Studios and test labs keep asking us for a ready-made cell that shows small products to a camera from every side. Let's build it: a collaborative arm on a linear axis, with a turntable beside it, all on one bench top over the customer's cabinet. The arm must carry 3 kg and point it in any direction, 450 mm out from its base axis, repeating to 0.1 mm. It needs 900 mm of travel at 500 mm/s. If power fails it has to stay up; 20 mm of sag at the flange is fine. Tools fit by ISO 9409-1-50-4-M6. The first tool is an edge-lit A5 sign, and with its lead fitted the base must still swing 150°.

The turntable takes products up to 250 mm across and 3 kg, turns at 60°/s, stops within 1° and stays put when nudged with the power off. People work right next to this, so leave the 25 mm finger gap of ISO 13854 where the travelling arm passes the turntable. No open grease near the products. It lives indoors at 10 to 35 °C. Customers will stand their own 8 mm panes, 80 mm high, along the front to stop things rolling off.

Keep it within 1.7 × 0.9 m, not counting the arm's sweep, and 50 kg. The cabinet gives 48 V and 450 W in ordinary work. We plan on 2,000 a year. It's a mid-priced machine: cost matters, but not more than a steady picture. We have our own lathes, mills, sheet-metal and welding bays and assembly hall, and the usual outside suppliers for castings, forgings, mouldings, extrusions, printed parts, cut sheet, springs, gears, coatings and electronics.

---

## What the loads come to

The worst case is the arm straight out and level with 3 kg on the flange. With links of 243.6 and 213.2 mm and a wrist that puts the flange up to 126 mm further out, the levers are 582 mm at the shoulder, 339 mm at the elbow and 126 mm at the wrist. The payload alone asks 3 × 9.81 × 0.582 = 17 N m at the shoulder. The arm's own weight comes on top.

The carriage moves about 20 kg. That is 49 N on each of four liners, 220 mm apart across the slide and 253 mm along it. A 39 N m tipping moment toward one corner adds 39 / 2 × √(1 / 0.22² + 1 / 0.253²) = 117 N there, so a liner carries up to 166 N, and the opposite one is lifted with 68 N.

## Choices that set the layout

| Question | Chosen | Alternative, and why it loses |
|---|---|---|
| Arm | six turning axes | A four-axis SCARA arm cannot tilt the sign |
| Slide drive | toothed belt | A 16 mm screw (13.5 mm core) on 1.3 m, free to tilt at its ends, whirls near 960 rpm; 500 mm/s at 20 mm lead needs 1,500 |
| Guides | dry polymer liners on round rails | Ball carriages are stiffer, but leave a film of grease on their rails |
| Joint gear | strain wave, 101:1 | A planetary with 3 arcmin of backlash gives 0.5 mm at 582 mm |
| Turntable gear | single-start worm, 48:1 | A planetary turns back when nudged, so it needs a brake |

The upper arm lies 120 mm beside the base axis, and the forearm steps back 93 mm, so the elbow can fold to 160° either way. The slide's motor lies across the bench behind its pulley, so its housing adds only 2 mm to the length.

## Six joints from three sizes

| | Shoulder (the base has the same joint, but no weight to hold) | Elbow | Wrists |
|---|---|---|---|
| Payload's share, N m | 17 | 10 | 3.7 |
| With the arm's weight (estimate, to be tested) | 39 | 19 | 5.4 |
| Motor × 101 × 0.7 | 42 | 23 | 7 |
| Joint rated / peak | 39 / 54 | 11 / 28 | 7 / 11 |
| Brake slips at | 52–66 | 26–33 | 9–12 |
| Gear's momentary limit | 110 | 54 | 25 |

The gear's average torque, not the motor, limits the large and medium joints. A crossed roller bearing in each reducer takes the tilting load. The tubes are sized for stiffness: the forearm's spigot, 53.95 mm outside and 45 mm inside, sees about 4.1 MPa when the elbow's brake slips at 33 N m, before its screw holes are taken off.

Each seam is a spigot with six radial screws. Its threads sit 0.1 mm nearer the shoulder than the countersinks, so the screws' cones pull the shoulder tight. A 3 mm dowel clocks the seam and takes its torque.

## Staying up without power

A spring lifts a pin between the four arms of a star wheel on the motor's rotor; a solenoid holds the pin down while there is power. A rigid star would send the rotor's stop straight into the gear, so the star slips between two friction linings. At a large joint that is 80 N × 2 faces × 0.4 × 9.1 mm × 101 = 59 N m: above the load and below the gear's limit.

The price is lost motion. The rotor may turn 90° before an arm meets the pin, which is 0.89° at the joint. Shoulder, elbow and wrist together let the flange drop up to 16 mm, plus whatever it falls while the pin rises and the clutches slip.

## Slide

An 18-tooth pulley of 8 mm pitch moves 144 mm a turn, so 500 mm/s is 208 rpm, or 625 rpm at the motor through a 3:1 head. The motor's 1.4 N m gives 1.4 × 3 × 0.95 / 0.0229 = 174 N, rated at 170 N. Friction, belt and 1 m/s² ask about 120 N. The rear liners float 0.5 mm each way, so small errors in rail spacing do not jam the carriage. Set screws take every liner's running play down to 0.05 mm.

## Turntable

The worm lies beside a 48-tooth wheel, which keeps the disc's top 103.5 mm over the bench. At 60°/s the motor runs at 480 rpm. The 50 N m peak is far more than 3 kg needs; the worm is there to hold. The 0.4 mm of backlash at 48 mm radius is 0.48°. It also leaves 0.55 mm of radial room, of which the acetal wheel takes about 0.2 mm as it swells in warmth and damp.

A floor plate with an O-ring, sealant in the parting and blind holes in the walls keep the grease inside, except at the lower half's two unused dowel holes. These open outside the O-ring and need plugs, which aren't in the model yet.

## Leads that move

The arm's supply reaches the carriage through a flat chain behind the rails, then runs inside the arm from board to board. The sign's lead goes outside, in a round chain clamped to carriage, both tubes and tool. Its three free spans have 400, 330 and 535 mm of chain; their worst corners take 380, 290 and 520 mm. The drives therefore keep narrower limits than the bare joints allow.

## How the pieces are made

| Pieces | Material | Process, and what it asks |
|---|---|---|
| Joint housings, elbow | aluminium A356 | gravity die casting: 1.5° draft on the housings' main cores, a sand core in the elbow, 1.2 mm stock on the ports' faces |
| Gear case halves | aluminium A380 | die casting; one shape used twice |
| Output flanges | aluminium 7075-T6 | turned, drilled |
| Foot, tubes, tool flange | aluminium 6061-T6 | turned, drilled, the foot's scallops milled; drawn bare, without anodising yet |
| Rails, bearing blocks | aluminium 6063-T6 | extruded; constant section, with holes and the liners' seats cut afterwards |
| Pulley cases, motor plates | aluminium 6061-T6 | milled from block |
| Caps / wheel halves | PC-ABS / acetal | moulded with draft |
| Worm | steel C45 | turned, journals ground, flanks polished |
| Disc / sign sheets | PC / acrylic and PC | milled sheet; only the acrylic may be laser-cut |
| Bench top | plywood | sawn, drilled, painted |

Reducers, motors, encoders, solenoids, bearings, belt, liners, slewing ring, force sensor, chains and connectors are bought.

## Assembly and service

Each joint is built on its own: stator, gear, rotor with brake, output flange, encoders, board. The slide is built aside and screwed down from below. The arm then goes on link by link, and its caps close last. Three screws open a cap. The belt can be tensioned or changed with the arm in place: its clamps are loosened through holes in the adapter plate. Every bench lead ends in a plug, and no plug enters another supply's socket, though the two steppers' plugs can be swapped, and so can the three switches'. A swap would move the wrong axis, so each lead must stay as short as drawn, out of reach of another's socket.

## Check against the brief

| Target | Verdict |
|---|---|
| 3 kg | Missed for unlimited holding: the elbow's 19 N m is over its 11 N m rating, so a level forearm is for part of a cycle. The shoulder has no margin on its rating, so a payload whose centre stands out beyond the flange exceeds it. The elbow must become a large joint, in larger castings, since the 80 mm reducer does not fit its 76 mm housing; the shoulder, then more heavily loaded, needs a larger reducer and motor, still to be sized |
| 450 mm reach | Met with the flange pointing outward, sideways, up or down; sideways is the shortest, √(456.8² + 131.1² − 92.1²) = 466 mm |
| Any direction | Missed at 450 mm: pointing straight back at its base, the flange reaches only √(456.8² + 131.1²) − 92.1 = 383 mm. With the sign's lead, wrist 2 keeps 90° and wrist 3 135°. The upper tube must be 80 mm longer, for a reach of 460 mm that way, with stronger joints and more chain |
| 0.1 mm repeat | Missed at full stretch, and already at 450 mm: 0.05 mm of liner play across 220 mm moves the flange by 0.05 / 220 × 582 = 0.13 mm, or 450 mm out and 189 mm over the rails by 0.05 / 220 × √(450² + 189²) = 0.11 mm, whenever the load on a liner changes side. The joints' share is to be tested. Sealed, preloaded track rollers on steel-faced rails must replace the liners, at more cost and weight |
| 900 mm travel, 500 mm/s | Met: 935 mm before an end switch is covered, 1,000 mm between stops |
| 20 mm sag | Missed at worst: 16 mm by geometry, and up to 18 mm with the longer upper tube; then the clutches slip as they catch the fall, the shoulder's by 39 / (52 / 0.7 − 39) × 0.89° = 1.0°, or 10 mm more. Each star must get eight arms, which halves both; the pin's delay is to be tested |
| ISO flange, A5 sign | Met: four M6 on 50 mm; front sheet 210 × 148 mm. The sign counts as payload |
| 150° swing with lead | Met: 180° |
| Turntable: 250 mm, 3 kg, 60°/s, 1° | Met on size, speed and backlash (300 mm disc, 0.48°); the disc's sag is to be tested |
| Stays put when nudged | To be tested: the worm locks only while friction stays above about 0.06; if it creeps, its motor needs a brake |
| 25 mm finger gap | Met at the foot, 26 mm; missed under the disc, which overhangs the carriage deck by 36 mm with 21 mm between them; a disc hub 8 mm thicker must make that 29 mm, which leaves 4 mm for the disc's sag, with the home switch raised to match |
| No open grease | Met by layout once the two dowel holes are plugged; leakage to be tested |
| 10 to 35 °C | Met for the wheel's clearance; the rest to be tested |
| 8 mm panes, 80 mm high | Met on height: their tops stand 90.5 mm up, the disc's underside 95.5 mm. Missed in length: the turntable fills the middle of the front, and only the right-hand pane gets two clips. The bench top must carry them in front of the disc, on two clips each: 790 + 25 for fingers + 16 for clips = 831 mm deep |
| 1.7 × 0.9 m | Met: 1,498 × 790 mm, including the disc's 46 mm overhang in front; 831 mm with the deeper bench top |
| 50 kg | To be weighed: the estimate is 43 kg with 9 kg for the bench top; at 650 kg/m³ the top is nearer 11 kg, so 45 kg. The deeper top adds 1.3 kg, which leaves 3.7 kg for the heavier joints, upper tube and guides, none of them in the estimate yet |
| 48 V, 450 W | Missed narrowly: arm and steppers take 250 + 2 × 100 W, which leaves nothing for the switches and the light, and these also need 24 V. The turntable's driver must be turned down by 20 W to feed a 24 V converter for their 12 W. Whether the arm keeps to 250 W with its stronger joints is to be tested. The arm may draw 24 A for a second, or 1,152 W: the buyer must say whether the cabinet gives that, or the drives' current must be cut |
| Mid price | Not costed: bought parts and tooling must be priced for 2,000 a year |
| Steady picture | Not shown: how long arm and disc shake after a stop must be measured on the new guides |
| People beside it | Not shown: contact forces must be measured to ISO/TS 15066, also for the slide, which can push with 210 N, and speeds and forces set by them |

The arm has no hard stops. Its joint limits, and with them the round chain, depend on each drive's two processors.

The model that follows doesn't have these changes yet. The joints and their brake stars, the upper tube and its chain, the guides, the disc's hub, the gear case's plugs, the 24 V supply and the deeper bench top all hold up its release.

design.py (build123d, millimetres) builds the pieces and their assembly, and ends with product, the parts list, where each made piece names the folder of its shop programs. Its other words: bodies: what moves as one, the first standing still; joins: how the copies of a body hold; joints: a tree, each at 0 in the pose drawn; stops: copies that meet at the end of a range; couples: gears, screws, belts and cables; followers: pushed along until they touch; springs: their two ends; cables: drawn only; order: each copy with the way it comes from, and how far; show: about six seconds of the product at work; yearly: how many are made in a year; spec: the ratings, loads, sizes and flows of such a product; drives: what moves each axis; tools: tool points with their payload. Part 1 of 5:

FILE: design.py
"""A six-axis collaborative arm on a toothed-belt slide, with a worm-driven turntable, on a bench top."""
import functools
import math
from collections import defaultdict
from dataclasses import dataclass, replace
from typing import NamedTuple

from build123d import *


# ---------------------------------------------------------------- axes and pose
SHOULDER_HEIGHT, UPPER_ARM, FOREARM = 151.9, 243.6, 213.2
SHOULDER_OFFSET, ELBOW_OFFSET, WRIST_OFFSET = 120, 93, 131.1
WRIST_LENGTH, TOOL_LENGTH = 85.4, 92.1
SEAM = 0.5  # air between two links
CARRIAGE_X = -293
BASE_ANGLE, SHOULDER_ANGLE, ELBOW_ANGLE, WRIST_1_ANGLE, WRIST_2_ANGLE = -113.5, 28, -95, 113, 153


@dataclass(eq=False)
class Size:
    """One size of joint. Its z is the joint's axis, toward the cap; its x is the axis of the side port."""
    name: str
    d: float  # housing
    nose: float  # port's axis to the housing's output end
    port: float  # joint's axis to the port's face
    band: float  # width of the flat ring
    socket: float  # port's bore
    seam_screw: tuple  # thread and length
    blend: float  # between barrel and port
    rim: float  # height of the sloping rim, on the axis
    slope: float  # of the rim, which rises toward the port
    crown: float  # height of the cap, on the axis
    edge: float  # cap's edge radius
    posts: float  # radius of the three cap screws
    standoff: float  # board to cap
    gear: int  # strain wave size
    gear_d: float  # crossed roller bearing
    gear_length: float
    gear_circle: float
    spline: tuple  # circular spline: diameter, width, screw circle
    gear_screws: tuple  # thread, length into the housing, length into the inner ring
    gear_holes: tuple  # how many screws go into the housing and into the inner ring
    disc: float  # output flange's thickness
    recess: float  # output flange's hollow
    bearing: str  # of the input shaft
    motor: tuple  # diameter, stack, end winding, bore, air gap, rotor's bore, slots
    clutch: tuple  # wave spring of the brake wheel's clutch: strip's thickness, working turns, free length, N as fitted
    star: tuple  # brake wheel's arms: width at root and tip, root's radius
    rating: tuple  # motor N m, joint rated N m (motor x 101 x 0.7, or the gear's highest average torque if less), joint peak N m, degrees a second, gear's momentary N m

    def __post_init__(self):
        self.r = self.d / 2
        self.face = -self.nose - SEAM  # where the next link bears on the output flange
        self.spigot = self.band + 0.5  # length of the spigot that goes into a port
        self.gear_z = self.face + self.disc
        self.bulkhead = self.gear_z + self.gear_length
        self.floor = self.bulkhead + BULKHEAD
        self.motor_r = self.motor[0] / 2
        self.stator_z = DECK - self.motor[1]
        self.trough = min(self.floor, self.stator_z - self.motor[2] - WINDING_GAP)  # cast floor under the end winding
        self.relief_z = max(self.floor + 0.1, self.stator_z - self.motor[2] - 1)  # the wall beside the end winding is bored down to here
        self.hub_z = self.bulkhead + BEARINGS[self.bearing][2]  # the rotor hub's nose clamps the rear bearing here
        self.journal_z = self.hub_z - 0.2
        self.pin_r = self.motor_r + 3.6
        self.winding_r, self.star_r = self.motor_r - 1.7, min(self.motor_r + 1.8, self.posts - 4.5)
        self.wire_x, self.notch_x = self.r - 5.7, self.r - 11  # the wires rise along the wall, where plate and board are cut back to let their plugs by


# ---------------------------------------------------------------- joints
BEARINGS = {"6801": (12, 21, 5, 14.9), "6802": (15, 24, 5, 17.9), "6001": (12, 28, 8, 17.1), "6005": (25, 47, 12, 32)}
BULKHEAD, DECK = 6, 5  # wall between gear and motor, top of the stator's seat
WINDING_GAP, STATOR_LEDGE = 1.7, 0.7  # air under the end winding, shoulder under the stack
LARGE = Size("Large", 90, 56.5, 63, 10.5, 75, (4, 12), 7, 30.5, 20, 56, 7, 38, 15, 17, 80, 32.5, 74, (60, 6.5, 54), (3, 30, 20), (12, 16), 7, 62, "6802",
             (60, 12, 4, 43, 0.6, 33, 18), (0.3, 4, 5, 80), (7, 3, 2), (0.6, 39, 54, 180, 110))
MEDIUM = Size("Medium", 76, 50, 51, 9, 65, (3, 8), 3.5, 27.5, 20, 52, 6, 30.5, 12, 14, 70, 28.5, 64, (50, 6, 44), (3, 25, 20), (8, 8), 7, 52, "6802",
              (50, 10, 3.5, 35, 0.6, 26, 18), (0.2, 3, 5.7, 40), (7, 3, 2), (0.32, 11, 28, 180, 54))
SMALL = Size("Small", 64, 42, WRIST_LENGTH - 42 - SEAM, 8, 54, (3, 8), 2.5, 28, 14, 45.5, 5, 25, 8, 11, 58, 22, 52.5, (40, 5, 35), (2.5, 20, 16), (6, 6), 6, 42, "6801",
             (40, 8, 3.6, 25.5, 0.4, 17, 12), (0.15, 3, 5.2, 14), (6, 2, 6), (0.1, 7, 11, 360, 25))
LONG = replace(SMALL, port=WRIST_OFFSET - SHOULDER_OFFSET + ELBOW_OFFSET + SMALL.face, blend=8)  # wrist 2 has a longer port
SIZES = (LARGE, MEDIUM, SMALL)
BARREL, NECK = 0.2, -0.3  # radius of barrel and port, from the flat rings'
CROWN_SLOPE, CAP_LOW = 3, 10  # a cap's cone begins this high, below every rim
CAP_WALL, CAP_DRAFT, CAP_LIP, CAP_SEAT, CAP_GAP = 1.8, 2.5, 3.5, 2, 0.8
GASKET, GASKET_GAP, GASKET_W, GASKET_OUT = 3, 2.1, 3.1, 0.4  # closed-cell foam, squeezed by a third in the cap's rebate
FLAT_RING, WEAR_RING, WEAR_STEP = 1.5, 1.5, 1.3
WEAR_WIDTH = WEAR_STEP + SEAM + 0.1  # a wear ring presses so far into the next link's flat ring, which closes the seam and keeps it on its step
SEAM_PIN, SEAM_PIN_OUT, SEAM_PIN_Z, SEAM_SLOT = (3, 8), 3, -3, 5  # a dowel in each spigot, and the depth of its slot under the flat ring
SEAM_PLAY, SEAM_DRAW = 0.05, 0.1  # of a spigot in its port; its threads lie so much nearer its shoulder than the port's countersinks, so the screws' cones draw it tight
PIN_PRESS, PIN_SLIP = 0.02, 0.03  # a dowel's hole is so much under or over its size
RING_STRETCH = 1.5  # a flat ring's bore is so much under the band that it grips
LEAD_IN, SLIP, SPIGOT_PLAY, PRESS = 0.4, 0.04, 0.1, 0.04  # chamfer, play of a bought part's seat and of a spigot, interference
JOURNAL, BOND, FLOAT = 0.01, 0.02, 0.5  # at a ball bearing: m5 journal, play of a bonded outer ring, room behind one that slides in H7
STOCK, CORE_DRAFT, CAST_FILLET = 1.2, 1.5, 1.5  # of the gravity die castings
POCKET_FLOOR = 4  # over the bulkhead, so that the gear's tapped holes are blind and its grease stays in
POST_ANGLES, POST_R, SPOT_FACE, PIN_ANGLE, HEAD_ANGLE = (60, 180, 300), 3.5, 8, 150, 240
WINDOW = (14, 14, 13)  # wire window in the barrel: width, height, centre
SHAFT_BORE, HUB_BORE, HUB_PRESS, WIRE_TUBE, WIRE_BORE, BOSS = 9, 11.5, 0.03, 8, 6.5, 4
TUBE_COLLAR, DOG = (10, 0.8), 1.5  # the wire tube's stop on the output flange, and the square notch in its other end
BRAKE_SEAT, BRAKE_FLATS, WHEEL_Z, WHEEL, HUB_TOP = 15, 14, 9.9, 1, 14
LINING, PRESSURE_WASHER, WASHER_PLAY = (15.5, 21, 0.5), 0.5, 0.1  # one of each on both sides of the brake wheel
WAVE, WAVE_SQUEEZE, WAVE_STRIP, WAVES = 2.4, 0.4, (15.5, 20.5), 3.5  # fitted length, bore and outside, waves in a turn
CLUTCH_SHIM = (15, 21, 0.5)  # DIN 988, picked on a torque gauge to set the brake wheel's slip: 3 to 4 % for each 0.1
WASHER_Z = WHEEL_Z - LINING[2] - PRESSURE_WASHER
COLLAR_Z, FLATS_Z = WASHER_Z - WAVE - CLUTCH_SHIM[2], WASHER_Z - 0.8
CLIP_Z, CLIP_GROOVE = WHEEL_Z + WHEEL + LINING[2] + PRESSURE_WASHER, 14.3  # DIN 471 15 x 1
GUARD_ARC, GUARD_FOOT, GUARD_DRAFT = 36, 1.6, 1  # the phase wires' guard: degrees to each side of the port, width of a foot
GUARD_Z, GUARD_ROOF, GUARD_WALL, GUARD_TOP = 7.6, 1.2, 1.4, 17.5
GUARD_AIR, GUARD_PLAY, GUARD_BOSS, GUARD_SCREW = 1, 0.3, 5.8, (2.5, 8)  # to the brake wheel's tips; round the winding, which clocks the guard
PIN_D, PIN_HEAD, PIN_LENGTH, PIN_TOP, PIN_STROKE = 5, 9, 17, 9, 2.5  # drawn with the brake let go
SPRING_ROOM, SPRING_LENGTH = (3, 5), 6  # hollow in the pin's end
PIN_VENT, PIN_VENT_R = 1.5, 0.7  # lets air under the pin; off the axis, so that the plunger leaves it open
SPRING_Z = PIN_TOP - PIN_LENGTH + SPRING_ROOM[1] - SPRING_LENGTH
RING_D, RING, READ_GAP, READ_HEAD, HEAD_REACH = 30, 2, 0.5, 2, 22  # encoders
PLATE_Z, PLATE = HUB_TOP + RING + READ_GAP + READ_HEAD, 2
PLATE_TOP = PLATE_Z + PLATE
OUTPUT_RING_Z = PLATE_TOP + READ_HEAD + READ_GAP
RING_HUB, RING_SCREW_ANGLE = (14, 3), 210  # the output ring's hub, whose set screw is reached over the rim's low side
TUBE_TOP = OUTPUT_RING_Z + RING + RING_HUB[1]
TUBE_BEARING, TUBE_BEARING_FLANGE = (WIRE_TUBE, 12, 3.5, 9.2), (13.6, 0.8)  # MF128
BOARD_STANDOFF, BOARD, BOARD_BORE, BOARD_NOTCH, SLIP_RING_EAR = 8, 1.6, 9, (-8.5, 7.5), 9.5
SOCKET_PEG = (3, 4.32)  # of a Micro-Fit 3.0 header: hole, and how far from the pins
WIRE_BUSH = (6, 11.5, 0.7)  # in the board's bore: bore, flange and its thickness
BOARD_Z = PLATE_TOP + BOARD_STANDOFF
BOARD_TOP = BOARD_Z + BOARD
SOLENOID_D, SOLENOID = 10, 16

# ---------------------------------------------------------------- foot, tubes, elbow, tool
FOOT_D, FOOT_SKIRT, FOOT_BORE, FOOT_CIRCLE = 128, 25, 90, 110
FOOT_HEIGHT = SHOULDER_HEIGHT + LARGE.face
SCALLOP_R, SCALLOP_IN, GLAND_Z = 30, 49.3, 13
UPPER_TUBE_D, UPPER_TUBE_BORE, FORE_TUBE_D, FORE_TUBE_BORE = 66, 56, 54, 45
ELBOW_PORT, ELBOW_FACE = 49, ELBOW_OFFSET + MEDIUM.face
UPPER_TUBE, FORE_TUBE = UPPER_ARM - LARGE.port - MEDIUM.port, FOREARM - ELBOW_PORT - SMALL.port
ELBOW_WALL = 6.5  # at its ports
TOOL_D, TOOL_CIRCLE, TOOL_PILOT, TOOL_PILOT_DEPTH, TOOL_FLANGE = 63, 50, 31.5, 6.5, 12.5  # ISO 9409-1-50-4-M6
TOOL_BACK = TOOL_LENGTH + SMALL.face
SENSOR_D, SENSOR_Z, SENSOR, SENSOR_CIRCLES, TOOL_FLOOR, TOOL_SOCKET_Z = 40, 11, 16, (20, 32), 4, 36.5
SIGN_W, SIGN_H, SIGN_T, SIGN_SKIRT, SIGN_NOTCH, SIGN_SCREWS = 210, 148, 6, 10, 6, (190, 126)
LIGHT_SLOT = 3  # between the front sheet and the ledge that carries the light strip
CLAMP_ANGLE, CLAMP_D, CLAMP_T, CLAMP_Z, CLAMP_ARM, CLAMP_REACH = 50, 78, 15, -29, 18, 145
CLAMP_SLIT, CLAMP_LUG, CLAMP_SCREWS, TOOL_BRACKET_X = 1, 10, 84, 111

# ---------------------------------------------------------------- slide, measured from the bench's top
BENCH_L, BENCH_T, BENCH_FRONT = 1486, 15, -344
BENCH_BACK = 400
RAIL_L, RAIL_Y, RAIL_Z, RAIL_D, RAIL_AXIS = 1300, 110, 17.5, 20, 20
RAIL_FOOT, RAIL_NECK, RAIL_SCREW_Y = (-42, -10, 9.5), 8, -32
SUPPORT, SUPPORT_Y, SUPPORT_PITCH, SUPPORTS = (40, 70), 70, 240, 5
SLIDE_W, END_PLATE, END_HEIGHT, END_CAP = 252, 20, 63, 2
CARRIAGE_L, CARRIAGE_T, ADAPTER_T = 300, 10, 12
ADAPTER_CORNER, EDGE_BREAK = 1, 0.2  # radius of its upright corners; chamfer of a milled edge that a hand meets
SLIDE_RANGE = [side * (RAIL_L - CARRIAGE_L) / 2 - CARRIAGE_X for side in (-1, 1)]
BLOCK_L, BLOCK_H, BLOCK_OUT, COVER, COVER_Z = 45, 35, 16, 1.5, (8, 32)
BLOCK_IN, BLOCK_Z, LINER_D, BLOCK_SCREW_Y = -26, 0.5, 23, -18.5
LINER_FLOAT = 0.5  # each way, of the two liners on the rear rail
LINER_PLAY, SEAT_STOCK = 0.3, 0.4  # on the rail's head, which is extruded to 0.15 each way; left on the radius of the liner's seat, which is bored to H7
LINER_SCREW, LINER_SCREW_Y, BLOCK_SCREW_X = (5, 8), 2.5, 11  # two set screws lift a liner's lower lip until 0.05 of that play is left; drawn let go
COVER_BARB, COVER_PLAY, COVER_EAR = 0.8, 0.15, (2, 14)  # of a block's cover
COVER_KEY = (-10.5, 7, 0.6)  # off-centre pad behind a cover, which lets it in from the liner's collar end only: its edges and thickness
LINER_KEY_ANGLE = 60  # off the opening's middle, so that a liner goes in one way only
CARRIAGE_Z = RAIL_Z + BLOCK_H
DECK_Z = CARRIAGE_Z + CARRIAGE_T + ADAPTER_T
PULLEY_X, PULLEY_Z, PULLEY_TEETH, PULLEY_BORE = 720, 29, 18, 14
BELT_PITCH, BELT_W, BELT_BACK, BELT_LAND, BELT_TOOTH = 8, 20, 1.6, 0.7, 3.3  # HTD 8M
PITCH_R = PULLEY_TEETH * BELT_PITCH / (2 * math.pi)
BELT_TOP = PULLEY_Z + PITCH_R + BELT_BACK
CLAMP_TEETH = 6  # of each end of the belt
BELT_CLAMP, BELT_CLAMP_X, BELT_CLAMP_SCREWS = (CLAMP_TEETH * BELT_PITCH, 50, 16), 14 * BELT_PITCH, 36
TAKE_UP, ANCHOR_L, DRAW_SCREW_Z = 3, 25, -10.5  # a screw draws each clamp toward its anchor, to 250 N in the belt
ANCHOR_X = BELT_CLAMP_X - (BELT_CLAMP[0] + ANCHOR_L) / 2 - TAKE_UP - 1
BELT_PHASE = (CARRIAGE_X + BELT_PITCH / 2) % BELT_PITCH
CASE_H, CASE_HALF, CASE_SCREWS = 56, 28, 43
CASE_IN = PULLEY_X - RAIL_L / 2 - END_PLATE
CASE_ROOM, PULLEY_W = 12, 22
NEMA_SCREWS, NEMA_PILOT, MOTOR_SHAFT_L = 47.14, 38.1, 21  # NEMA 23 face
BELL_W, BELL_TOP, BELL_L, MOTOR_PLATE = 60, 32, 50, 8
COUPLING_L, COUPLING_BORE, SLIDE_COUPLING, WORM_COUPLING = 26, 10, (25, 10), (22, 8)  # each coupling's diameter and its motor's shaft
SLIDE_MOTOR, HOOD, PLUG_PITCH = (56, 125), 42, 21
GEARHEAD_L, GEARHEAD_RATIO = 47, 3  # the planetary head's share of the slide motor's length
SWITCH_BRACKET, BRACKET_X, BRACKET_Z = (60, 12, 22), 614, 27
PANE_CLIP, PANE_SLOT, PANE_CLIPS, PANE_CLIP_Y = (33, 16, 24), (8.4, 10.5), (-549, -199, 199, 549), -298

# ---------------------------------------------------------------- turntable
TABLE_X, TABLE_Y = -61.5, -240  # the disc passes the arm's foot 26 apart, a finger's gap to ISO 13854
SHELL_W, SHELL_FRONT, SHELL_H, FRONT_HOLES = 150, -95, 31, (40, 15)
TABLE_BASE, FLOOR_PLATE, FLOOR_INSET = 8, 4, 1
TABLE_Z = TABLE_BASE + FLOOR_PLATE + SHELL_H
FLOOR_SEAL, FLOOR_GROOVE = (110, 2), (2.7, 1.5)  # O-ring round the lower shell's opening, and its groove's width and depth
BLIND_THREAD, BLIND_BOSS = 6, (9, 10.5)  # the walls' spare holes end in bosses: their width, and their reach from the outside
GREASE_WAY, GREASE_RIB, GREASE_CORE = (15, 6, 3), (11, 22), (14, 6, 16)  # from a nipple to the wheel's teeth: y, z and bore; its rib's width and reach; the rib's core
SHELL_WALL, SHELL_STOCK, SHELL_OPENING, WORM_SPIGOT = 5, 0.5, 104, 34
MODULE, WHEEL_TEETH, WHEEL_W, WORM_D, WORM_L, BACKLASH = 2, 48, 20, 30, 36, 0.4  # the backlash leaves 0.55 of radial room, of which 30 K and damp air take 0.2
WORM_Y = -(MODULE * WHEEL_TEETH + WORM_D) / 2
HELIX = math.degrees(math.atan(MODULE / WORM_D))
WHEEL_RIM = MODULE * (WHEEL_TEETH / 2 + 1.5)  # radius beside the throat
WHEEL_WEB, WHEEL_PEG, WHEEL_HUB, WHEEL_CLAMP = 3, (4, 2.5), 78, 6  # of each half; the hub, and the ring that draws both halves against it
SLEW_D, SLEW_T, SLEW_CIRCLE = 149, 10, 135
SLEW_INNER, SLEW_BORE, SLEW_SCREWS, HUB_D = 100, 50, 65, 80
SLEW_PIN, DIAMOND_HOLE = (4, 12), (6, 6.7)  # shank and length of the ring's two pins; the ring's blind hole over the diamond pin
DIAMOND_HEAD, DIAMOND_LAND, DIAMOND_W = 5.95, 1, 5.2  # its two lands leave 0.19 each way toward the round dowel and 0.04 across
HUB_T, DISC_D, DISC_T, DISC_COUNTERBORE = 10.5, 300, 8, (10.5, 4)
SPACER_W, SPACER_L, SPACER_SCREWS, END_COVER = 40, 41, 32, 4
SPACER_FLANGE, FLANGE_SCREWS = (56, 4), (48, 28)
TABLE_MOTOR, TABLE_MOTOR_SEAMS = (60, 111), (10, 77)
WORM_SHIM = (12, 18, 0.5)  # DIN 988, picked to set the worm's end play
HOME_MAGNET, HOME_R = (8, 3), 87

# ---------------------------------------------------------------- chains, measured from the middle of the foot
POST_X, POST_W, POST_HEAD, POST_TOP = 102, 25, (50, 40, 25), 122
POST_Y, OUTRIGGER = 205, (50, 130, 6)
FLAT_CHAIN, FLAT_CHAIN_Z, FLAT_CHAIN_X, BEND_LINKS = (35, 36), 146, (-63, 73), 7
FLAT_CHAIN_R = (DECK_Z + FLAT_CHAIN_Z - FLAT_CHAIN[0] / 2) / 2  # the lower run lies on the bench
FLAT_PITCH = 2 * FLAT_CHAIN_R * math.sin(math.pi / 2 / BEND_LINKS)
FIXED_LINKS = 9  # those that the bend never reaches
CHAIN_END_X, CHAIN_END_FLOOR = 500, 7  # fixed end of the flat chain, on the bench
CHAIN_D, CHAIN_PITCH, BRACKET_W, BRACKET_L, CLIP_SLIT = 34.5, 8, 42, 24, 2
CHAIN_SPLIT, CHAIN_WEB = 9, 6  # degrees that each link stands open, where a lead is pressed in; the web across its last link
CHAIN_WEB_HOLES = (3, 17)  # diameter, and how far apart
STRAP_W, STRAP_T, UPPER_STRAP_X, FORE_STRAP_X, HOLDER_RISE = 24, 2.5, 127, 93, 25
UPPER_HOLDER_ANGLE, FORE_HOLDER_ANGLE, STRAP_LAP = 40, 84, (60, 65)
BASE_CHAIN = [(25, 96, 21), (10, 96, 21), (-5, 96, 21), (-63, 88, 19), (-101, 62, 18), (-127, 26, 22), (-141, 0, 52), (-148, -10, 93), (-143, -14, 120)]
ELBOW_CHAIN = [(0, 40, -48), (38, 53, -16)]  # from the elbow's axis: up to the forearm's holder, and on from it
WRIST_CHAIN = [(133, 46, -22), (145, 22, -55), (153, -16, -66), (183, -52, -46), (225, -58, -9), (253, -43, 22), (267, -20, 38), (275, 1, 46)]
TOOL_CHAIN = [(111, 30, 18), (111, 30, -38)]  # from the tool's collar
# The safety limits that both processors of each joint keep while the round chain is on the arm, from the pose as drawn. From clamp to clamp there are 400 of
# chain over base and shoulder, 330 over the elbow and 535 over the wrists, of which the worst corners take 380, 290 and 520
CHAIN_LIMITS = {"base": (-120, 60), "shoulder": (-40, 90), "elbow": (-45, 90), "wrist 1": (-15, 120), "wrist 2": (-60, 30), "wrist 3": (-25, 110)}


# ---------------------------------------------------------------- plugs and sockets
class Connector(NamedTuple):
    """One kind of round connector. Each supply has its own, and no plug enters a socket of another kind"""
    name: str
    thread: int  # of pitch 1
    pins: tuple  # how many stand on a circle, its diameter, a pin's diameter, and how many stand in the middle
    key: tuple  # width and depth
    coding: str


SWITCH_WAY = Connector("Switch", 8, (3, 3.4, 1, 0), (0.9, 0.35), "A-coded, 3 pins, 30 V, 3 A")  # IEC 61076-2-104
MOTOR_WAY = Connector("Stepper", 12, (4, 5.4, 1.5, 0), (1.6, 1.5), "T-coded, 4 pins, 63 V, 12 A")  # IEC 61076-2-111
ENCODER_WAY = Connector("Encoder", 12, (7, 5.5, 0.8, 1), (0.9, 0.35), "A-coded, 8 pins, 30 V, 2 A")  # IEC 61076-2-101
LIGHT_WAY = Connector("Light", 12, (4, 5, 1, 1), (0.9, 0.35), "A-coded, 5 pins, 60 V, 4 A")  # IEC 61076-2-101
ARM_WAY = Connector("Arm", 23, (5, 11, 2, 1), (2, 1.2), "keyed, 6 pins, 60 V, 28 A")
CONNECTORS = (SWITCH_WAY, MOTOR_WAY, ENCODER_WAY, LIGHT_WAY, ARM_WAY)
INSERTS = {8: (5.4, 7), 12: (8.4, 9), 23: (17, 10)}  # by thread: diameter, and how deep a plug goes
ANGLED_PLUGS = {8: (10, 15, 24), 12: (15, 21, 29), 23: (26, 42, 45)}  # by thread: diameter, and the outlet's height and reach
SOCKET_FACE, SOCKET_TAIL, SOCKET_WALL, SOCKET_FLANGE, INSERT_PLAY = 4, 12, 2, 2, 0.1
MARKER, LABEL = (5, 7.5, 23), (4.5, 5.1, 18)  # sleeves on the slide motor's leads and on the light's: bore, outside, length

UP = (Align.CENTER, Align.CENTER, Align.MIN)
DOWN = (Align.CENTER, Align.CENTER, Align.MAX)
X, Y, Z = Vector(1, 0, 0), Vector(0, 1, 0), Vector(0, 0, 1)
PITCH = {2: 0.4, 2.5: 0.45, 3: 0.5, 4: 0.7, 5: 0.8, 6: 1, 8: 1.25}


# ================================================================ features
class Holes(NamedTuple):
    """Like holes. places: (mouth, way into the piece). thread: its depth, if d is a thread's size."""
    places: list
    d: float
    depth: float
    thread: float = 0
    sink: float = 0  # countersink's diameter
    counter: tuple = ()  # counterbore's diameter and depth
    reamed: bool = False
    fine: float = 0  # pitch of a fine thread

    @property
    def core(self):
        """The drill's diameter."""
        if not self.thread:
            return round(self.d - 0.2, 1) if self.reamed else self.d
        size = self.d - (self.fine or PITCH[self.d])
        return round(size + 0.001, 2 if size < 3 else 1)

    @property
    def drilled(self):
        return self.depth + 0.6 * self.reamed


def tan(degrees):
    return math.tan(math.radians(degrees))


def polar(radius, degrees, z=0.0):
    return Vector(radius * math.cos(math.radians(degrees)), radius * math.sin(math.radians(degrees)), z)


def on_circle(diameter, count, z, way, start=0):
    return [(polar(diameter / 2, start + 360 * k / count, z), way) for k in range(count)]


def on_corners(long, wide, z, way):
    return [(Vector(i * long / 2, j * wide / 2, z), way) for i in (-1, 1) for j in (-1, 1)]


def radial(diameter, z):
    """The six screws of a seam."""
    return [(polar(diameter / 2, a, z), -polar(1, a)) for a in range(30, 360, 60)]


def point_in(frame, point):
    return (frame * Pos(point)).position


def way_in(frame, way):
    return point_in(frame, way) - frame.position


def moved(frame, places):
    return [(point_in(frame, at), way_in(frame, way)) for at, way in places]


def tapped(places, size, depth, **more):
    """Threads, drilled three pitches deeper than they are cut."""
    return Holes(places, size, depth + 3 * (more.get("fine") or PITCH[size]), depth, **more)


def dowelled(places, d, depth):
    return Holes(places, d, depth, sink=round(d) + 0.6, reamed=True)


def outline(corners, plane=Plane.XZ):
    """A closed sketch through corners; a third number is that corner's radius."""
    with BuildSketch(plane) as sketch:
        Polygon(*[c[:2] for c in corners], align=None)
        for c in corners:
            if len(c) > 2:
                fillet(sketch.vertices().sort_by_distance((c[0], c[1], 0))[0], c[2])
    return sketch.sketch


def turned(corners):
    """A half section of (radius, z), revolved about z."""
    with BuildPart() as body:
        revolve(outline(corners), Axis.Z)
    return body.part


def ring_section(bore, outside, z0, z1, edge=0.0):
    a, b = bore / 2, outside / 2
    if not edge:
        return [(a, z0), (b, z0), (b, z1), (a, z1)]
    return [(a, z0 + edge), (a + edge, z0), (b - edge, z0), (b, z0 + edge), (b, z1 - edge), (b - edge, z1), (a + edge, z1), (a, z1 - edge)]


def drill(*patterns):
    """Cuts the holes out of the part that is being built."""
    for h in patterns:
        r = h.d / 2
        if h.counter:
            mouth = [(h.counter[0] / 2, -0.2), (h.counter[0] / 2, h.counter[1]), (r, h.counter[1])]
        elif h.sink:
            mouth = [(h.sink / 2 + 0.2, -0.2), (r, h.sink / 2 - r)]
        else:
            mouth = [(r, -0.2)]
        full = h.thread or h.depth + 0.5 * h.reamed
        floor = [(r, full), (h.core / 2, full), (h.core / 2, h.drilled)] if h.core < h.d else [(r, full)]
        tool = turned([(0, -0.2), *mouth, *floor, (0, h.drilled)])
        add([Plane(at, z_dir=way).location * tool.solid() for at, way in h.places], mode=Mode.SUBTRACT, clean=False)


def seat(diameter, mouth, floor):
    """A bore from z = mouth to z = floor, with its lead-in."""
    r, way = diameter / 2, math.copysign(1, floor - mouth)
    return turned([(0, mouth - way), (r + LEAD_IN, mouth - way), (r + LEAD_IN, mouth), (r, mouth + way * LEAD_IN), (r, floor), (0, floor)])


def sloping(height, degrees):
    """A plane that rises toward the port."""
    return Plane((0, 0, height), x_dir=(1, 0, tan(degrees)), z_dir=(-tan(degrees), 0, 1))


def drafted_slot(plane, length, width, depth, draft, tip=0.0):
    """A rounded bar that stands on the plane and narrows as it rises."""
    less = 2 * depth * tan(draft)
    with BuildPart() as bar:
        for rise, cut in ((0, 0), (depth, less)):
            with BuildSketch(plane.offset(rise)):
                SlotOverall(length - cut, width - cut)
        loft(ruled=True)
        if tip:
            fillet(bar.faces().sort_by(Axis(plane.origin, plane.z_dir))[-1].edges(), tip)
    return bar.part


# ================================================================ housings
def port_frame(distance):
    """On the face of a side port, with z pointing out of it."""
    return Pos(distance, 0, 0) * Rot(0, 90, 0)


def port_cut(s):
    """What is machined off a port: its face, its bore, and the band under the flat ring."""
    r, band, floor = s.socket / 2, s.r - FLAT_RING, -s.spigot - SEAM
    return turned([(0, 2), (s.r + 2, 2), (s.r + 2, -s.band), (band, -s.band), (band, 0), (r + LEAD_IN, 0), (r, -LEAD_IN), (r, floor), (0, floor)])


def seam_slot(s, frame):
    """Cuts the slot for a spigot's dowel, which clocks the seam and takes its torque, out of a port's lip"""
    with Locations(frame * Pos(s.socket / 2 - 1, 0, -SEAM_SLOT)):
        Box(s.r - s.socket / 2, SEAM_PIN[0] + PIN_SLIP, SEAM_SLOT, align=(Align.MIN, Align.CENTER, Align.MIN), mode=Mode.SUBTRACT)


def seam_sink(s):
    return SCREWS["DIN965"][s.seam_screw[0]][0] + 0.3 + 2 * SEAM_DRAW


def seam_z(s):
    """The radial screws stand as far from the port's face as the flat ring covers them."""
    return seam_sink(s) / 2 + 1 - s.band


def port_holes(s, frame):
    return Holes(moved(frame, radial(s.d - 2 * FLAT_RING, seam_z(s))), s.seam_screw[0] + 0.5, s.r - s.socket / 2, sink=seam_sink(s))


def spigot_holes(s, frame):
    d, depth = s.socket - SEAM_PLAY, (s.socket - s.recess) / 2 + 2
    return [tapped(moved(frame, radial(d, seam_z(s) + SEAM_DRAW)), s.seam_screw[0], depth),
            dowelled(moved(frame, [(Vector(d / 2, 0, SEAM_PIN_Z), -X)]), SEAM_PIN[0] - PIN_PRESS, depth)]


@functools.cache
def housing_skin(s):
    """Barrel and port with the blend between them, longer than the housing at all three ends."""
    with BuildPart() as skin:
        with Locations((0, 0, -s.nose - 20)):
            Cylinder(s.r + BARREL, s.nose + s.crown + 35, align=UP, rotation=(0, 0, 180))
        with Locations(port_frame(0)):
            Cylinder(s.r + NECK, s.port + 5, align=UP)
        fillet(skin.edges().filter_by(GeomType.BSPLINE), s.blend)
    return skin.part


@functools.cache
def gear_room(s):
    """Cored from the output end, with the hole in the bulkhead"""
    mouth, roof, r, bearing = -s.nose - 4, s.bulkhead - STOCK, s.gear_d / 2 - 1, BEARINGS[s.bearing][1] / 2
    return turned([(0, mouth), (r, mouth), (r - (roof - mouth) * tan(CORE_DRAFT), roof, CAST_FILLET), (bearing - STOCK, roof), (bearing - 1.5, s.floor + 1), (0, s.floor + 1)])


def post_top(s, angle):
    """A post that would rise past the rim ends lower, and one more standoff stands on it."""
    at = polar(s.posts, angle, PLATE_Z)
    return at if s.rim + at.X * tan(s.slope) > PLATE_Z else at - Z * BOARD_STANDOFF


@functools.cache
def motor_room(s):
    """Cored from the cap's end: the stator's sleeve, pockets round it, and three posts"""
    inside, top, sleeve = s.r - 3.1, s.crown + 5, s.motor_r
    wide = inside - sleeve - 3.2
    middle = inside - 0.4 - wide / 2
    slope = [(s.motor[3] / 2 - 3, s.floor), (s.motor[3] / 2 - 0.5, s.trough)] * (s.trough < s.floor)
    with BuildPart() as room:
        revolve(outline([(0, s.floor), *slope, (sleeve - 1.45, s.trough, CAST_FILLET), (sleeve - 1.1, DECK), (inside, DECK),
                         (inside + (top - DECK) * tan(CORE_DRAFT), top), (0, top)], Plane.YZ), Axis.Z)
        pockets = [(a, middle * math.pi / 3 - 7.5) for a in range(30, 360, 60) if a != PIN_ANGLE] + [(PIN_ANGLE - 21, wide)]
        bow = middle - math.sqrt(middle**2 - ((pockets[0][1] - wide) / 2) ** 2)
        for angle, length in pockets:
            add(drafted_slot(Plane(polar(middle - bow / 2, angle, DECK + 0.5), polar(1, angle + 90), -Z), length, wide - bow, DECK + 0.5 - s.floor - POCKET_FLOOR, 2.5, CAST_FILLET))
        for angle in POST_ANGLES:
            add(drafted_slot(Plane(polar(s.posts + 5, angle, DECK - 0.2), polar(1, angle), Z), 2 * POST_R + 10.6, 2 * POST_R + 0.6, post_top(s, angle).Z + STOCK - DECK + 0.2, CORE_DRAFT), mode=Mode.SUBTRACT)
    return room.part


@functools.cache
def port_room(s):
    """Cored from the port up to the barrel's wall, with three ribs and the wires' window"""
    mouth, r = s.port + 2, s.socket / 2 - 1
    deep = math.sqrt(s.r**2 - (r - 4) ** 2)
    with BuildPart() as room:
        with Locations(port_frame(deep)):
            Cone(r - (mouth - deep) * tan(CORE_DRAFT), r, mouth - deep, align=UP)
        Cylinder(s.r, 2 * s.d, rotation=(0, 0, 180), mode=Mode.SUBTRACT)
        for angle in (-70, 0, 70):
            rib = Plane(port_frame(deep - 1) * Rot(0, 0, angle) * Pos(6 + r / 2, 0, 0))
            add(drafted_slot(rib, r, 3.6, min(s.r + 4, s.port - s.spigot) - deep, 2), mode=Mode.SUBTRACT)
        with BuildSketch(Plane.YZ.offset(s.r + 1)):
            with Locations((0, WINDOW[2])):
                RectangleRounded(WINDOW[0], WINDOW[1], 2)
        extrude(amount=-7, taper=2)
    return room.part


def gear_bolts(s, z):
    """The brake's pin stands midway between two of them."""
    return on_circle(s.gear_circle, s.gear_holes[0], z, Z, PIN_ANGLE + 180 / s.gear_holes[0])


def guard_screw(s, z):
    """Behind the wire guard's wall, on the rib between two pockets."""
    return Vector(s.star_r + GUARD_AIR + GUARD_WALL + GUARD_BOSS / 2 - 0.4, 0, z)


def housing_holes(s):
    return {"gear": tapped(gear_bolts(s, s.bulkhead), s.gear_screws[0], 7),
            "posts": tapped([(post_top(s, a), -Z) for a in POST_ANGLES], 3, 6),
            "guard": tapped([(guard_screw(s, DECK), -Z)], GUARD_SCREW[0], 5.5),
            "pin": Holes([(polar(s.pin_r, PIN_ANGLE, DECK), -Z)], PIN_D, DECK - SPRING_Z - 0.6, sink=PIN_D + 0.6, reamed=True),
            "port": port_holes(s, port_frame(s.port))}


def make_housing(s):
    _, outside, width, _ = BEARINGS[s.bearing]
    with BuildPart() as housing:
        add(housing_skin(s))
        split(bisect_by=sloping(s.rim, s.slope), keep=Keep.BOTTOM)
        split(bisect_by=Plane.XY.offset(-s.nose))
        split(bisect_by=Plane.YZ.offset(s.port + STOCK), keep=Keep.BOTTOM)
        for room in (gear_room(s), motor_room(s), port_room(s)):
            add(room, mode=Mode.SUBTRACT)
        add(seat(s.gear_d, -s.nose, s.bulkhead), mode=Mode.SUBTRACT)
        add(seat(outside + BOND, s.bulkhead, s.bulkhead + width), mode=Mode.SUBTRACT)
        add(seat(s.motor[0], DECK, s.stator_z), mode=Mode.SUBTRACT)
        revolve(outline(ring_section(0, s.motor[0] - 2 * STATOR_LEDGE, s.relief_z, DECK)), Axis.Z, mode=Mode.SUBTRACT)
        revolve(outline(ring_section(s.d - 2 * WEAR_RING, s.d + 4, -s.nose - 1, -s.nose + WEAR_STEP)), Axis.Z, mode=Mode.SUBTRACT)
        add(port_frame(s.port) * port_cut(s), mode=Mode.SUBTRACT)
        seam_slot(s, port_frame(s.port))
        with Locations(*[post_top(s, a) for a in POST_ANGLES]):
            Cylinder(SPOT_FACE / 2, 2 * STOCK, align=UP, mode=Mode.SUBTRACT)
        drill(*housing_holes(s).values())
    return housing.part


@functools.cache
def elbow_body(wall):
    """A quarter bend that narrows from the elbow joint to the forearm, or with a wall its inside; longer than the piece at both ends."""
    px, pz = ELBOW_PORT - SMALL.band + 1, ELBOW_FACE - MEDIUM.band + 1
    with BuildPart() as body:
        for k in range(7):
            part = k / 6
            ease, out = part**2 * (3 - 2 * part), polar(1, 90 * part)
            reach, thinner = px + (pz - px) * ease, 0.35 * math.sin(math.pi * part) ** 2
            with BuildSketch(Plane((px - reach * out.X, 0, pz - reach * out.Y), (out.X, 0, out.Y), (-out.Y, 0, out.X))):
                with Locations((-wall * thinner / 2, 0)):
                    Circle(MEDIUM.r + (SMALL.r - MEDIUM.r) * ease - wall * (1 - 0.7 * thinner))
        loft()
        for end in body.faces().filter_by(GeomType.PLANE):
            extrude(end, amount=25)
    return body.part


def elbow_holes():
    return [port_holes(MEDIUM, Pos(0, 0, ELBOW_FACE)), port_holes(SMALL, port_frame(ELBOW_PORT))]


def make_elbow():
    with BuildPart() as elbow:
        add(elbow_body(0))
        split(bisect_by=Plane.XY.offset(ELBOW_FACE + STOCK), keep=Keep.BOTTOM)
        split(bisect_by=Plane.YZ.offset(ELBOW_PORT + STOCK), keep=Keep.BOTTOM)
        add(elbow_body(ELBOW_WALL), mode=Mode.SUBTRACT)
        for s, port in ((MEDIUM, Pos(0, 0, ELBOW_FACE)), (SMALL, port_frame(ELBOW_PORT))):
            add(port * port_cut(s), mode=Mode.SUBTRACT)
            seam_slot(s, port)
        drill(*elbow_holes())
    return elbow.part


# ================================================================ caps and seals
def cap_body(s, wall):
    """The cap's outside, or with a wall its inside, running on below the rim."""
    r = s.r + 1.1 - wall
    with BuildPart() as body:
        with Locations((0, 0, CAP_LOW)):
            Cone(r, r - s.crown * tan(CAP_DRAFT), s.crown, align=UP)
        split(bisect_by=sloping(s.crown - wall, CROWN_SLOPE), keep=Keep.BOTTOM)
        fillet(body.faces().sort_by(Axis.Z)[-1].edges(), s.edge - wall)
    return body.part


@functools.cache
def cap_skin(s):
    """With the lip along its rim and the three screws' recesses."""
    with BuildPart() as skin:
        with BuildSketch(sloping(s.rim - 1, s.slope)):
            rim_ellipse(s, s.r + 1.5)
        with BuildSketch(sloping(s.rim + CAP_LIP, s.slope)):
            rim_ellipse(s, s.r + 1.35)
        with BuildSketch(sloping(s.rim + CAP_LIP + 2.5, s.slope)):
            rim_ellipse(s, s.r - 1.3)
        loft(ruled=True)
        add(cap_body(s, 0))
        with Locations(*[polar(s.posts, a, BOARD_TOP + s.standoff + CAP_SEAT) for a in POST_ANGLES]):
            Cone(3.2, 4, 12, align=UP, mode=Mode.SUBTRACT)
    return skin.part


@functools.cache
def cap_room(s):
    """The gasket's rebate and the cap's hollow, less its three bosses, with the screws' holes"""
    z = BOARD_TOP + s.standoff
    with BuildPart() as room:
        for rise, wider in ((0, 0.15), (GASKET_GAP, 0.05)):
            with BuildSketch(sloping(s.rim + rise, s.slope)):
                rim_ellipse(s, s.r + GASKET_OUT + wider)
        loft(ruled=True)
        add(cap_body(s, CAP_WALL))
        for angle in POST_ANGLES:
            add(drafted_slot(Plane(polar(s.posts + 4, angle, z + 16), polar(1, angle), -Z), 19.6, 11.6, 16, 4), mode=Mode.SUBTRACT)
        with Locations(*[polar(s.posts, a, z - 0.5) for a in POST_ANGLES]):
            Cone(1.75, 1.65, CAP_SEAT + 0.5, align=UP)
    return room.part


def rim_ellipse(s, radius, mode=Mode.ADD):
    return Ellipse(radius / math.cos(math.radians(s.slope)), radius, mode=mode)


def make_cap(s):
    with BuildPart() as cap:
        add(cap_skin(s))
        split(bisect_by=sloping(s.rim + CAP_GAP, s.slope))
        add(cap_room(s), mode=Mode.SUBTRACT)
    return cap.part


def make_gasket(s):
    with BuildPart() as gasket:
        with BuildSketch():
            rim_ellipse(s, s.r + GASKET_OUT)
            rim_ellipse(s, s.r + GASKET_OUT - GASKET_W, Mode.SUBTRACT)
        extrude(amount=GASKET)
    return gasket.part


def make_flat_ring(s):
    return turned(ring_section(s.d - 2 * FLAT_RING - RING_STRETCH, s.d, -s.band, 0))


def wear_ring_section(s):
    """Its bore is chamfered, so that it runs on the rubber alone."""
    bore = s.r - WEAR_RING - PRESS
    return [(bore, LEAD_IN - WEAR_WIDTH), (bore + LEAD_IN, -WEAR_WIDTH), (s.r, -WEAR_WIDTH), (s.r, 0), (bore, 0)]


def make_wear_ring(s):
    return turned(wear_ring_section(s))


# ================================================================ foot, tubes, tool flange
def spigot(s, face, way, bore):
    """The half section of a spigot that stands on z = face, from its bore round to its shoulder."""
    r, end = (s.socket - SEAM_PLAY) / 2, face + way * s.spigot
    return [(bore / 2, end - way * LEAD_IN), (bore / 2 + LEAD_IN, end), (r - LEAD_IN, end), (r, end - way * LEAD_IN), (r, face)]


def socket(s, face, outside):
    """The half section of a turned port whose face looks up, from the outside round into its bore."""
    r = s.socket / 2
    return [(outside / 2, face - s.band), (s.r - FLAT_RING, face - s.band), (s.r - FLAT_RING, face), (r + LEAD_IN, face), (r, face - LEAD_IN)]


def foot_section():
    neck, r, bore = FOOT_HEIGHT - LARGE.band, LARGE.socket / 2, FOOT_BORE / 2
    return [(bore, 1), (bore + 1, 0), (FOOT_D / 2 - 0.5, 0), (FOOT_D / 2, 0.5), (FOOT_D / 2, FOOT_SKIRT + 1.5, 6), (LARGE.r, neck - 5, 25),
            *socket(LARGE, FOOT_HEIGHT, LARGE.d), (r, neck - 10), (bore, neck - 32)]


def foot_holes():
    return {"bolts": Holes(on_circle(FOOT_CIRCLE, 4, FOOT_SKIRT, -Z, 45), 6.6, FOOT_SKIRT + 1, counter=(10.5, 6.5)),
            "dowels": Holes(on_circle(FOOT_CIRCLE, 2, 0, Z, 90), 5 + PIN_SLIP, 8, sink=5.8, reamed=True),
            "gland": tapped([(Vector(FOOT_D / 2, 0, GLAND_Z), -X)], 16, 23, fine=1.5)}


def make_foot():
    with BuildPart() as foot:
        revolve(outline(foot_section()), Axis.Z)
        with BuildSketch(Plane.XY.offset(FOOT_SKIRT)):  # scallops over the bolts
            with PolarLocations(SCALLOP_IN + SCALLOP_R, 4, 45):
                Circle(SCALLOP_R)
        extrude(amount=FOOT_HEIGHT, mode=Mode.SUBTRACT)
        seam_slot(LARGE, Pos(0, 0, FOOT_HEIGHT))
        drill(*foot_holes().values(), port_holes(LARGE, Pos(0, 0, FOOT_HEIGHT)))
    return foot.part


def far_end(length):
    """The frame of the port that a tube's far end goes into."""
    return Pos(0, 0, length) * Rot(180, 0, 0)


def upper_tube_section():
    r, end = UPPER_TUBE_D / 2, UPPER_TUBE
    return [(UPPER_TUBE_BORE / 2, 8), (LARGE.recess / 2, 2), *spigot(LARGE, 0, -1, LARGE.recess), (LARGE.r, 0), (LARGE.r, 3, 2), (r, 14, 14), (r, end - 9, 8),
            (MEDIUM.r, end - 3, 2), (MEDIUM.r, end), *spigot(MEDIUM, end, 1, UPPER_TUBE_BORE)[::-1]]


def upper_tube_holes():
    return spigot_holes(LARGE, Pos()) + spigot_holes(MEDIUM, far_end(UPPER_TUBE))


def make_upper_tube():
    with BuildPart() as tube:
        revolve(outline(upper_tube_section()), Axis.Z)
        drill(*upper_tube_holes())
    return tube.part


def fore_tube_section():
    r, end = FORE_TUBE_D / 2, FORE_TUBE
    return [*spigot(SMALL, 0, -1, FORE_TUBE_BORE), (SMALL.r, 0), (SMALL.r, 3, 2), (r, 9, 8), (r, end - 9, 8), (SMALL.r, end - 3, 2), (SMALL.r, end),
            *spigot(SMALL, end, 1, FORE_TUBE_BORE)[::-1]]


def fore_tube_holes():
    return spigot_holes(SMALL, Pos()) + spigot_holes(SMALL, far_end(FORE_TUBE) * Rot(0, 0, 180))


def make_fore_tube():
    with BuildPart() as tube:
        revolve(outline(fore_tube_section()), Axis.Z)
        drill(*fore_tube_holes())
    return tube.part


def tool_body_section():
    front, floor, r = TOOL_FLANGE + SEAM, SENSOR_Z + SENSOR, SMALL.socket / 2
    return [(7, floor), (SENSOR_D / 2, floor), (SENSOR_D / 2, floor - 1.5 + LEAD_IN), (SENSOR_D / 2 + LEAD_IN, floor - 1.5), (r, floor - 1.5), (r, front), (TOOL_D / 2 - LEAD_IN, front),
            (TOOL_D / 2, front + LEAD_IN), *socket(SMALL, TOOL_BACK, TOOL_D), (r, floor + TOOL_FLOOR), (7, floor + TOOL_FLOOR)]


def sensor_pins(front, rear):
    """One dowel clocks the force sensor to the tool flange and one to the tool's body"""
    return polar(SENSOR_CIRCLES[0] / 2, 45, front), polar(SENSOR_CIRCLES[1] / 2, 0, rear)


def tool_body_holes():
    floor = SENSOR_Z + SENSOR + TOOL_FLOOR
    return {"sensor": Holes(on_circle(SENSOR_CIRCLES[1], 4, floor, -Z, 45), 3.4, TOOL_FLOOR + 1),
            "dowel": Holes([(sensor_pins(0, floor)[1], -Z)], SEAM_PIN[0] - PIN_PRESS, TOOL_FLOOR + 1, reamed=True),
            "socket": tapped([(Vector(-TOOL_D / 2, 0, TOOL_SOCKET_Z), X)], 8, 7, fine=1),
            "port": port_holes(SMALL, Pos(0, 0, TOOL_BACK))}


def make_tool_body():
    with BuildPart() as body:
        revolve(outline(tool_body_section()), Axis.Z)
        seam_slot(SMALL, Pos(0, 0, TOOL_BACK))
        drill(*tool_body_holes().values())
    return body.part

def tool_flange_section():
    r, pilot, back = TOOL_D / 2, TOOL_PILOT / 2, TOOL_FLANGE
    return [(0, TOOL_PILOT_DEPTH), (pilot, TOOL_PILOT_DEPTH), (pilot, 0.5), (pilot + 0.5, 0), (r - 0.5, 0), (r, 0.5), (r, back - LEAD_IN), (r - LEAD_IN, back),
            (SENSOR_D / 2 + LEAD_IN, back), (SENSOR_D / 2, back - LEAD_IN), (SENSOR_D / 2, SENSOR_Z), (0, SENSOR_Z)]


def tool_flange_holes():
    return {"tool": tapped(on_circle(TOOL_CIRCLE, 4, 0, Z, 45), 6, TOOL_FLANGE + 2),
            "pin": Holes([(Vector(-TOOL_CIRCLE / 2, 0, 0), Z)], 6, 6.5, sink=6.8, reamed=True),
            "sensor": Holes(on_circle(SENSOR_CIRCLES[0], 4, TOOL_PILOT_DEPTH, Z), 3.4, 5, sink=6.8),
            "dowel": dowelled([(sensor_pins(TOOL_PILOT_DEPTH, 0)[0], Z)], SEAM_PIN[0] - PIN_PRESS, 5.5)}


def make_tool_flange():
    with BuildPart() as flange:  # ISO 9409-1-50-4-M6
        revolve(outline(tool_flange_section()), Axis.Z)
        drill(*tool_flange_holes().values())
    return flange.part


# ================================================================ inside a joint
def seal_groove(s):
    """Floor's diameter, lower flank and width of the groove for a 1.5 mm cord."""
    return s.gear_d - 2.6, s.face + 2.5, 2


def output_flange_section(s):
    _, outside, width, _ = BEARINGS[s.bearing]
    r, top, pilot, tube, boss = s.gear_d / 2 - 0.15, s.gear_z, s.spline[0] / 2, WIRE_TUBE / 2, s.face - BOSS
    race_r, floor = outside / 2, top - width - FLOAT
    return [(tube, boss + 0.3), (tube + 0.3, boss), (race_r + 2, boss), (race_r + 2, s.face), (s.recess / 2, s.face), *spigot(s, s.face, -1, s.recess), (r, s.face),
            (r, top + 1), (r - 0.5, top + 1.5), (pilot + LEAD_IN, top + 1.5), (pilot, top + 1.5 - LEAD_IN), (pilot, top), (race_r + LEAD_IN, top), (race_r, top - LEAD_IN),
            (race_r, floor), (tube + LEAD_IN, floor), (tube, floor - LEAD_IN)]


def output_flange_holes(s):
    return {"gear": Holes(on_circle(s.spline[2], s.gear_holes[1], s.face, Z), s.gear_screws[0] + 0.4, s.disc + 1), "port": spigot_holes(s, Pos(0, 0, s.face))}


def make_output_flange(s):
    (floor, z, wide), holes = seal_groove(s), output_flange_holes(s)
    with BuildPart() as flange:
        revolve(outline(output_flange_section(s)), Axis.Z)
        revolve(outline(ring_section(floor, s.d, z, z + wide)), Axis.Z, mode=Mode.SUBTRACT)
        drill(holes["gear"], *holes["port"])
    return flange.part


def input_shaft_section(s):
    """The rear journal is a little shorter than its bearing, which the rotor hub clamps against the shoulder."""
    d, _, width, _ = BEARINGS[s.bearing]
    r, cam, hub, front, end = (d + JOURNAL) / 2, (d + 1.5 + PRESS) / 2, (HUB_BORE + HUB_PRESS) / 2, s.gear_z - width, HUB_TOP + RING
    lead = [(r, s.journal_z - 0.5), (r - 0.3, s.journal_z)] if r - hub > 1 else [(r, s.journal_z)]
    return [(SHAFT_BORE / 2, front), (r - LEAD_IN, front), (r, front + LEAD_IN), (r, s.gear_z), (cam - 0.3, s.gear_z), (cam, s.gear_z + 0.5), (cam, s.gear_z + 8), (r + 1.4, s.gear_z + 8),
            (r + 1.4, s.bulkhead), (r, s.bulkhead), *lead, (hub, s.journal_z), (hub, end - 0.5), (hub - 0.3, end), (SHAFT_BORE / 2, end)]


def make_input_shaft(s):
    return turned(input_shaft_section(s))


def wire_tube_lands(s):
    """Diameter, from, to: pressed into the output flange, and sliding through the bearing and the encoder's hub."""
    low, floor = s.face - BOSS, s.gear_z - BEARINGS[s.bearing][2] - FLOAT
    return [(WIRE_TUBE + PRESS, low, floor), (WIRE_TUBE - JOURNAL, floor, TUBE_TOP)]


def wire_tube_section(s):
    (tight, low, floor), (free, _, top) = wire_tube_lands(s)
    bore, collar, end, edge = WIRE_BORE / 2, TUBE_COLLAR[0] / 2, low - TUBE_COLLAR[1], 0.25
    return [(bore, end + edge), (bore + edge, end), (collar, end), (collar, low), (tight / 2, low), (tight / 2, floor), (free / 2, floor), (free / 2, top - edge), (free / 2 - edge, top),
            (bore + edge, top), (bore, top - edge)]


def make_wire_tube(s, notched=False):
    with BuildPart() as tube:
        revolve(outline(wire_tube_section(s)), Axis.Z)
        if notched:  # wrist 3 only: the slip ring's dog fills the notch, and no wire passes it
            with Locations((0, 0, TUBE_TOP)):
                Box(2 * WIRE_TUBE, DOG + 0.1, DOG, align=DOWN, mode=Mode.SUBTRACT)
    return tube.part


def rotor_hub_section(s):
    bore, r, nose = HUB_BORE / 2, (s.motor[5] - SLIP) / 2, (BRAKE_SEAT - SLIP) / 2
    collar = max(s.motor[5], LINING[1]) / 2 + 1  # stops the magnet ring, and carries the clutch
    sleeve = BEARINGS[s.bearing][0] / 2 + 1.4  # bears on the rear bearing's inner ring
    return [(bore, s.hub_z + 0.3), (bore + 0.3, s.hub_z), (sleeve, s.hub_z), (sleeve, s.stator_z), (r - LEAD_IN, s.stator_z), (r, s.stator_z + LEAD_IN), (r, DECK),
            (collar, DECK), (collar, COLLAR_Z), (nose, COLLAR_Z), (nose, HUB_TOP - LEAD_IN), (nose - LEAD_IN, HUB_TOP), (bore, HUB_TOP)]


def make_rotor_hub(s):
    with BuildPart() as hub:
        revolve(outline(rotor_hub_section(s)), Axis.Z)
        revolve(outline(ring_section(CLIP_GROOVE, BRAKE_SEAT + 1, CLIP_Z - 0.1, CLIP_Z + 1)), Axis.Z, mode=Mode.SUBTRACT)
        with Locations((0, 0, FLATS_Z)):  # two flats turn the pressure washers
            with PolarLocations(BRAKE_FLATS / 2, 2):
                Box(2, BRAKE_SEAT, HUB_TOP, align=(Align.MIN, Align.CENTER, Align.MIN), mode=Mode.SUBTRACT)
    return hub.part


def make_brake_wheel(s):
    """A light star with four tapered arms, which spring if one meets the pin at full speed (0.2 J at most).

    It turns with the rotor by two dry linings (friction 0.35 to 0.45, mean radius 9.1), and slips at 52 to 66, 26 to 33 and 9 to 12 N m
    at a large, medium and small joint: a third or more over what the loaded arm asks, and well under the gear's momentary torque."""
    root, (wide, tip, blend) = LINING[1] / 2 + 0.5, s.star
    with BuildPart() as wheel:
        with BuildSketch():
            Circle(root + 0.3)
            with PolarLocations(0, 4, PIN_ANGLE + 45):
                Polygon((root - 1, -wide / 2), (s.star_r, -tip / 2), (s.star_r, tip / 2), (root - 1, wide / 2), align=None)
            fillet(vertices().filter_by(lambda corner: Vector(corner).length < root + 1), blend)
            Circle(BRAKE_SEAT / 2 + 0.1, mode=Mode.SUBTRACT)
        extrude(amount=WHEEL)
    return wheel.part


def make_pressure_washer():
    """Keyed to the rotor hub, so that nothing slides on the wave spring or the circlip."""
    with BuildPart() as washer:
        with BuildSketch() as bore:
            Circle((BRAKE_SEAT + WASHER_PLAY) / 2)
            Rectangle(BRAKE_FLATS + WASHER_PLAY, LINING[1], mode=Mode.INTERSECT)
        Cylinder(LINING[1] / 2, PRESSURE_WASHER, align=UP)
        extrude(bore.sketch, amount=PRESSURE_WASHER, mode=Mode.SUBTRACT)
    return washer.part


def guard_hole():
    """Its core pin stands on the mould's lower half."""
    r = GUARD_SCREW[0] / 2
    return turned([(0, DECK), (r + 0.2, DECK), (r + 0.1, GUARD_Z + GUARD_ROOF), (0, GUARD_Z + GUARD_ROOF)])


def make_wire_guard(s):
    """The phase wires run out under its roof and rise behind its wall, so that no pull brings them, or the wires from the port, near the brake wheel."""
    edge, inner, roof = s.winding_r + GUARD_PLAY, s.star_r + GUARD_AIR, GUARD_Z + GUARD_ROOF
    outer, lean, tail = inner + GUARD_WALL, tan(GUARD_DRAFT), guard_screw(s, 0).X + GUARD_BOSS / 2
    section = [(edge, GUARD_Z), (outer, GUARD_Z), (outer - (GUARD_TOP - GUARD_Z) * lean, GUARD_TOP, 0.4), (inner + (GUARD_TOP - roof) * lean, GUARD_TOP, 0.4),
               (inner, roof, 0.5), (edge + GUARD_ROOF * lean, roof)]
    with BuildPart() as guard:
        revolve(outline(section, Plane.XZ.rotated((0, 0, -GUARD_ARC))), Axis.Z, 2 * GUARD_ARC)
        for side in (-1, 1):
            along = polar(1, side * GUARD_ARC)
            inward = polar(1, side * (GUARD_ARC - 90))
            split(bisect_by=Plane(Z * GUARD_Z + inward * 0.1, along, inward - Z * lean))
            foot = Plane(along * (edge + outer) / 2 + inward * (GUARD_FOOT / 2 + 0.3) + Z * GUARD_Z, along, -Z)
            add(drafted_slot(foot, outer - edge - 0.4, GUARD_FOOT, GUARD_Z - DECK, GUARD_DRAFT))
        for way, high in ((Z, GUARD_ROOF), (-Z, GUARD_Z - DECK)):  # the screw's lug reaches in under the wall
            add(drafted_slot(Plane(((edge + 1 + tail) / 2, 0, GUARD_Z), X, way), tail - edge - 1, GUARD_BOSS, high, GUARD_DRAFT))
        add(Pos(guard_screw(s, 0)) * guard_hole(), mode=Mode.SUBTRACT)
    return guard.part


def brake_pin_section():
    r, head, hollow, roof = (PIN_D - SLIP) / 2, PIN_HEAD / 2, SPRING_ROOM[0] / 2, SPRING_ROOM[1] - PIN_LENGTH
    return [(0, roof), (hollow, roof), (hollow, -PIN_LENGTH), (r - 0.3, -PIN_LENGTH), (r, 0.3 - PIN_LENGTH), (r, -PIN_STROKE, 0.5), (head, -PIN_STROKE), (head, -0.3), (head - 0.3, 0), (0, 0)]


def brake_pin_holes():
    return Holes([(Vector(PIN_VENT_R, 0, 0), -Z)], PIN_VENT, PIN_LENGTH - SPRING_ROOM[1] + 0.5)


def make_brake_pin():
    with BuildPart() as pin:
        revolve(outline(brake_pin_section()), Axis.Z)
        drill(brake_pin_holes())
    return pin.part


def make_brake_spring():
    return turned(ring_section(SPRING_ROOM[0] - 0.8, SPRING_ROOM[0] - 0.3, 0, SPRING_LENGTH))


def head_screws(z):
    return [(Vector(HEAD_REACH - 3.5, side * 4, z), -Z) for side in (-1, 1)]


def mounting_plate_holes(s):
    return {"bearing": Holes([(Vector(0, 0, PLATE), -Z)], TUBE_BEARING[1] - JOURNAL, PLATE + 1, reamed=True),
            "solenoid": tapped([(polar(s.pin_r, PIN_ANGLE, PLATE), -Z)], 6, PLATE + 1, fine=0.5)}


def notch(radius, angle, width):
    """A slot from that radius out through the edge of the sketch that is being drawn."""
    with Locations(Rot(0, 0, angle) * Pos(radius + 20, 0)):
        SlotCenterToCenter(40, width, mode=Mode.SUBTRACT)
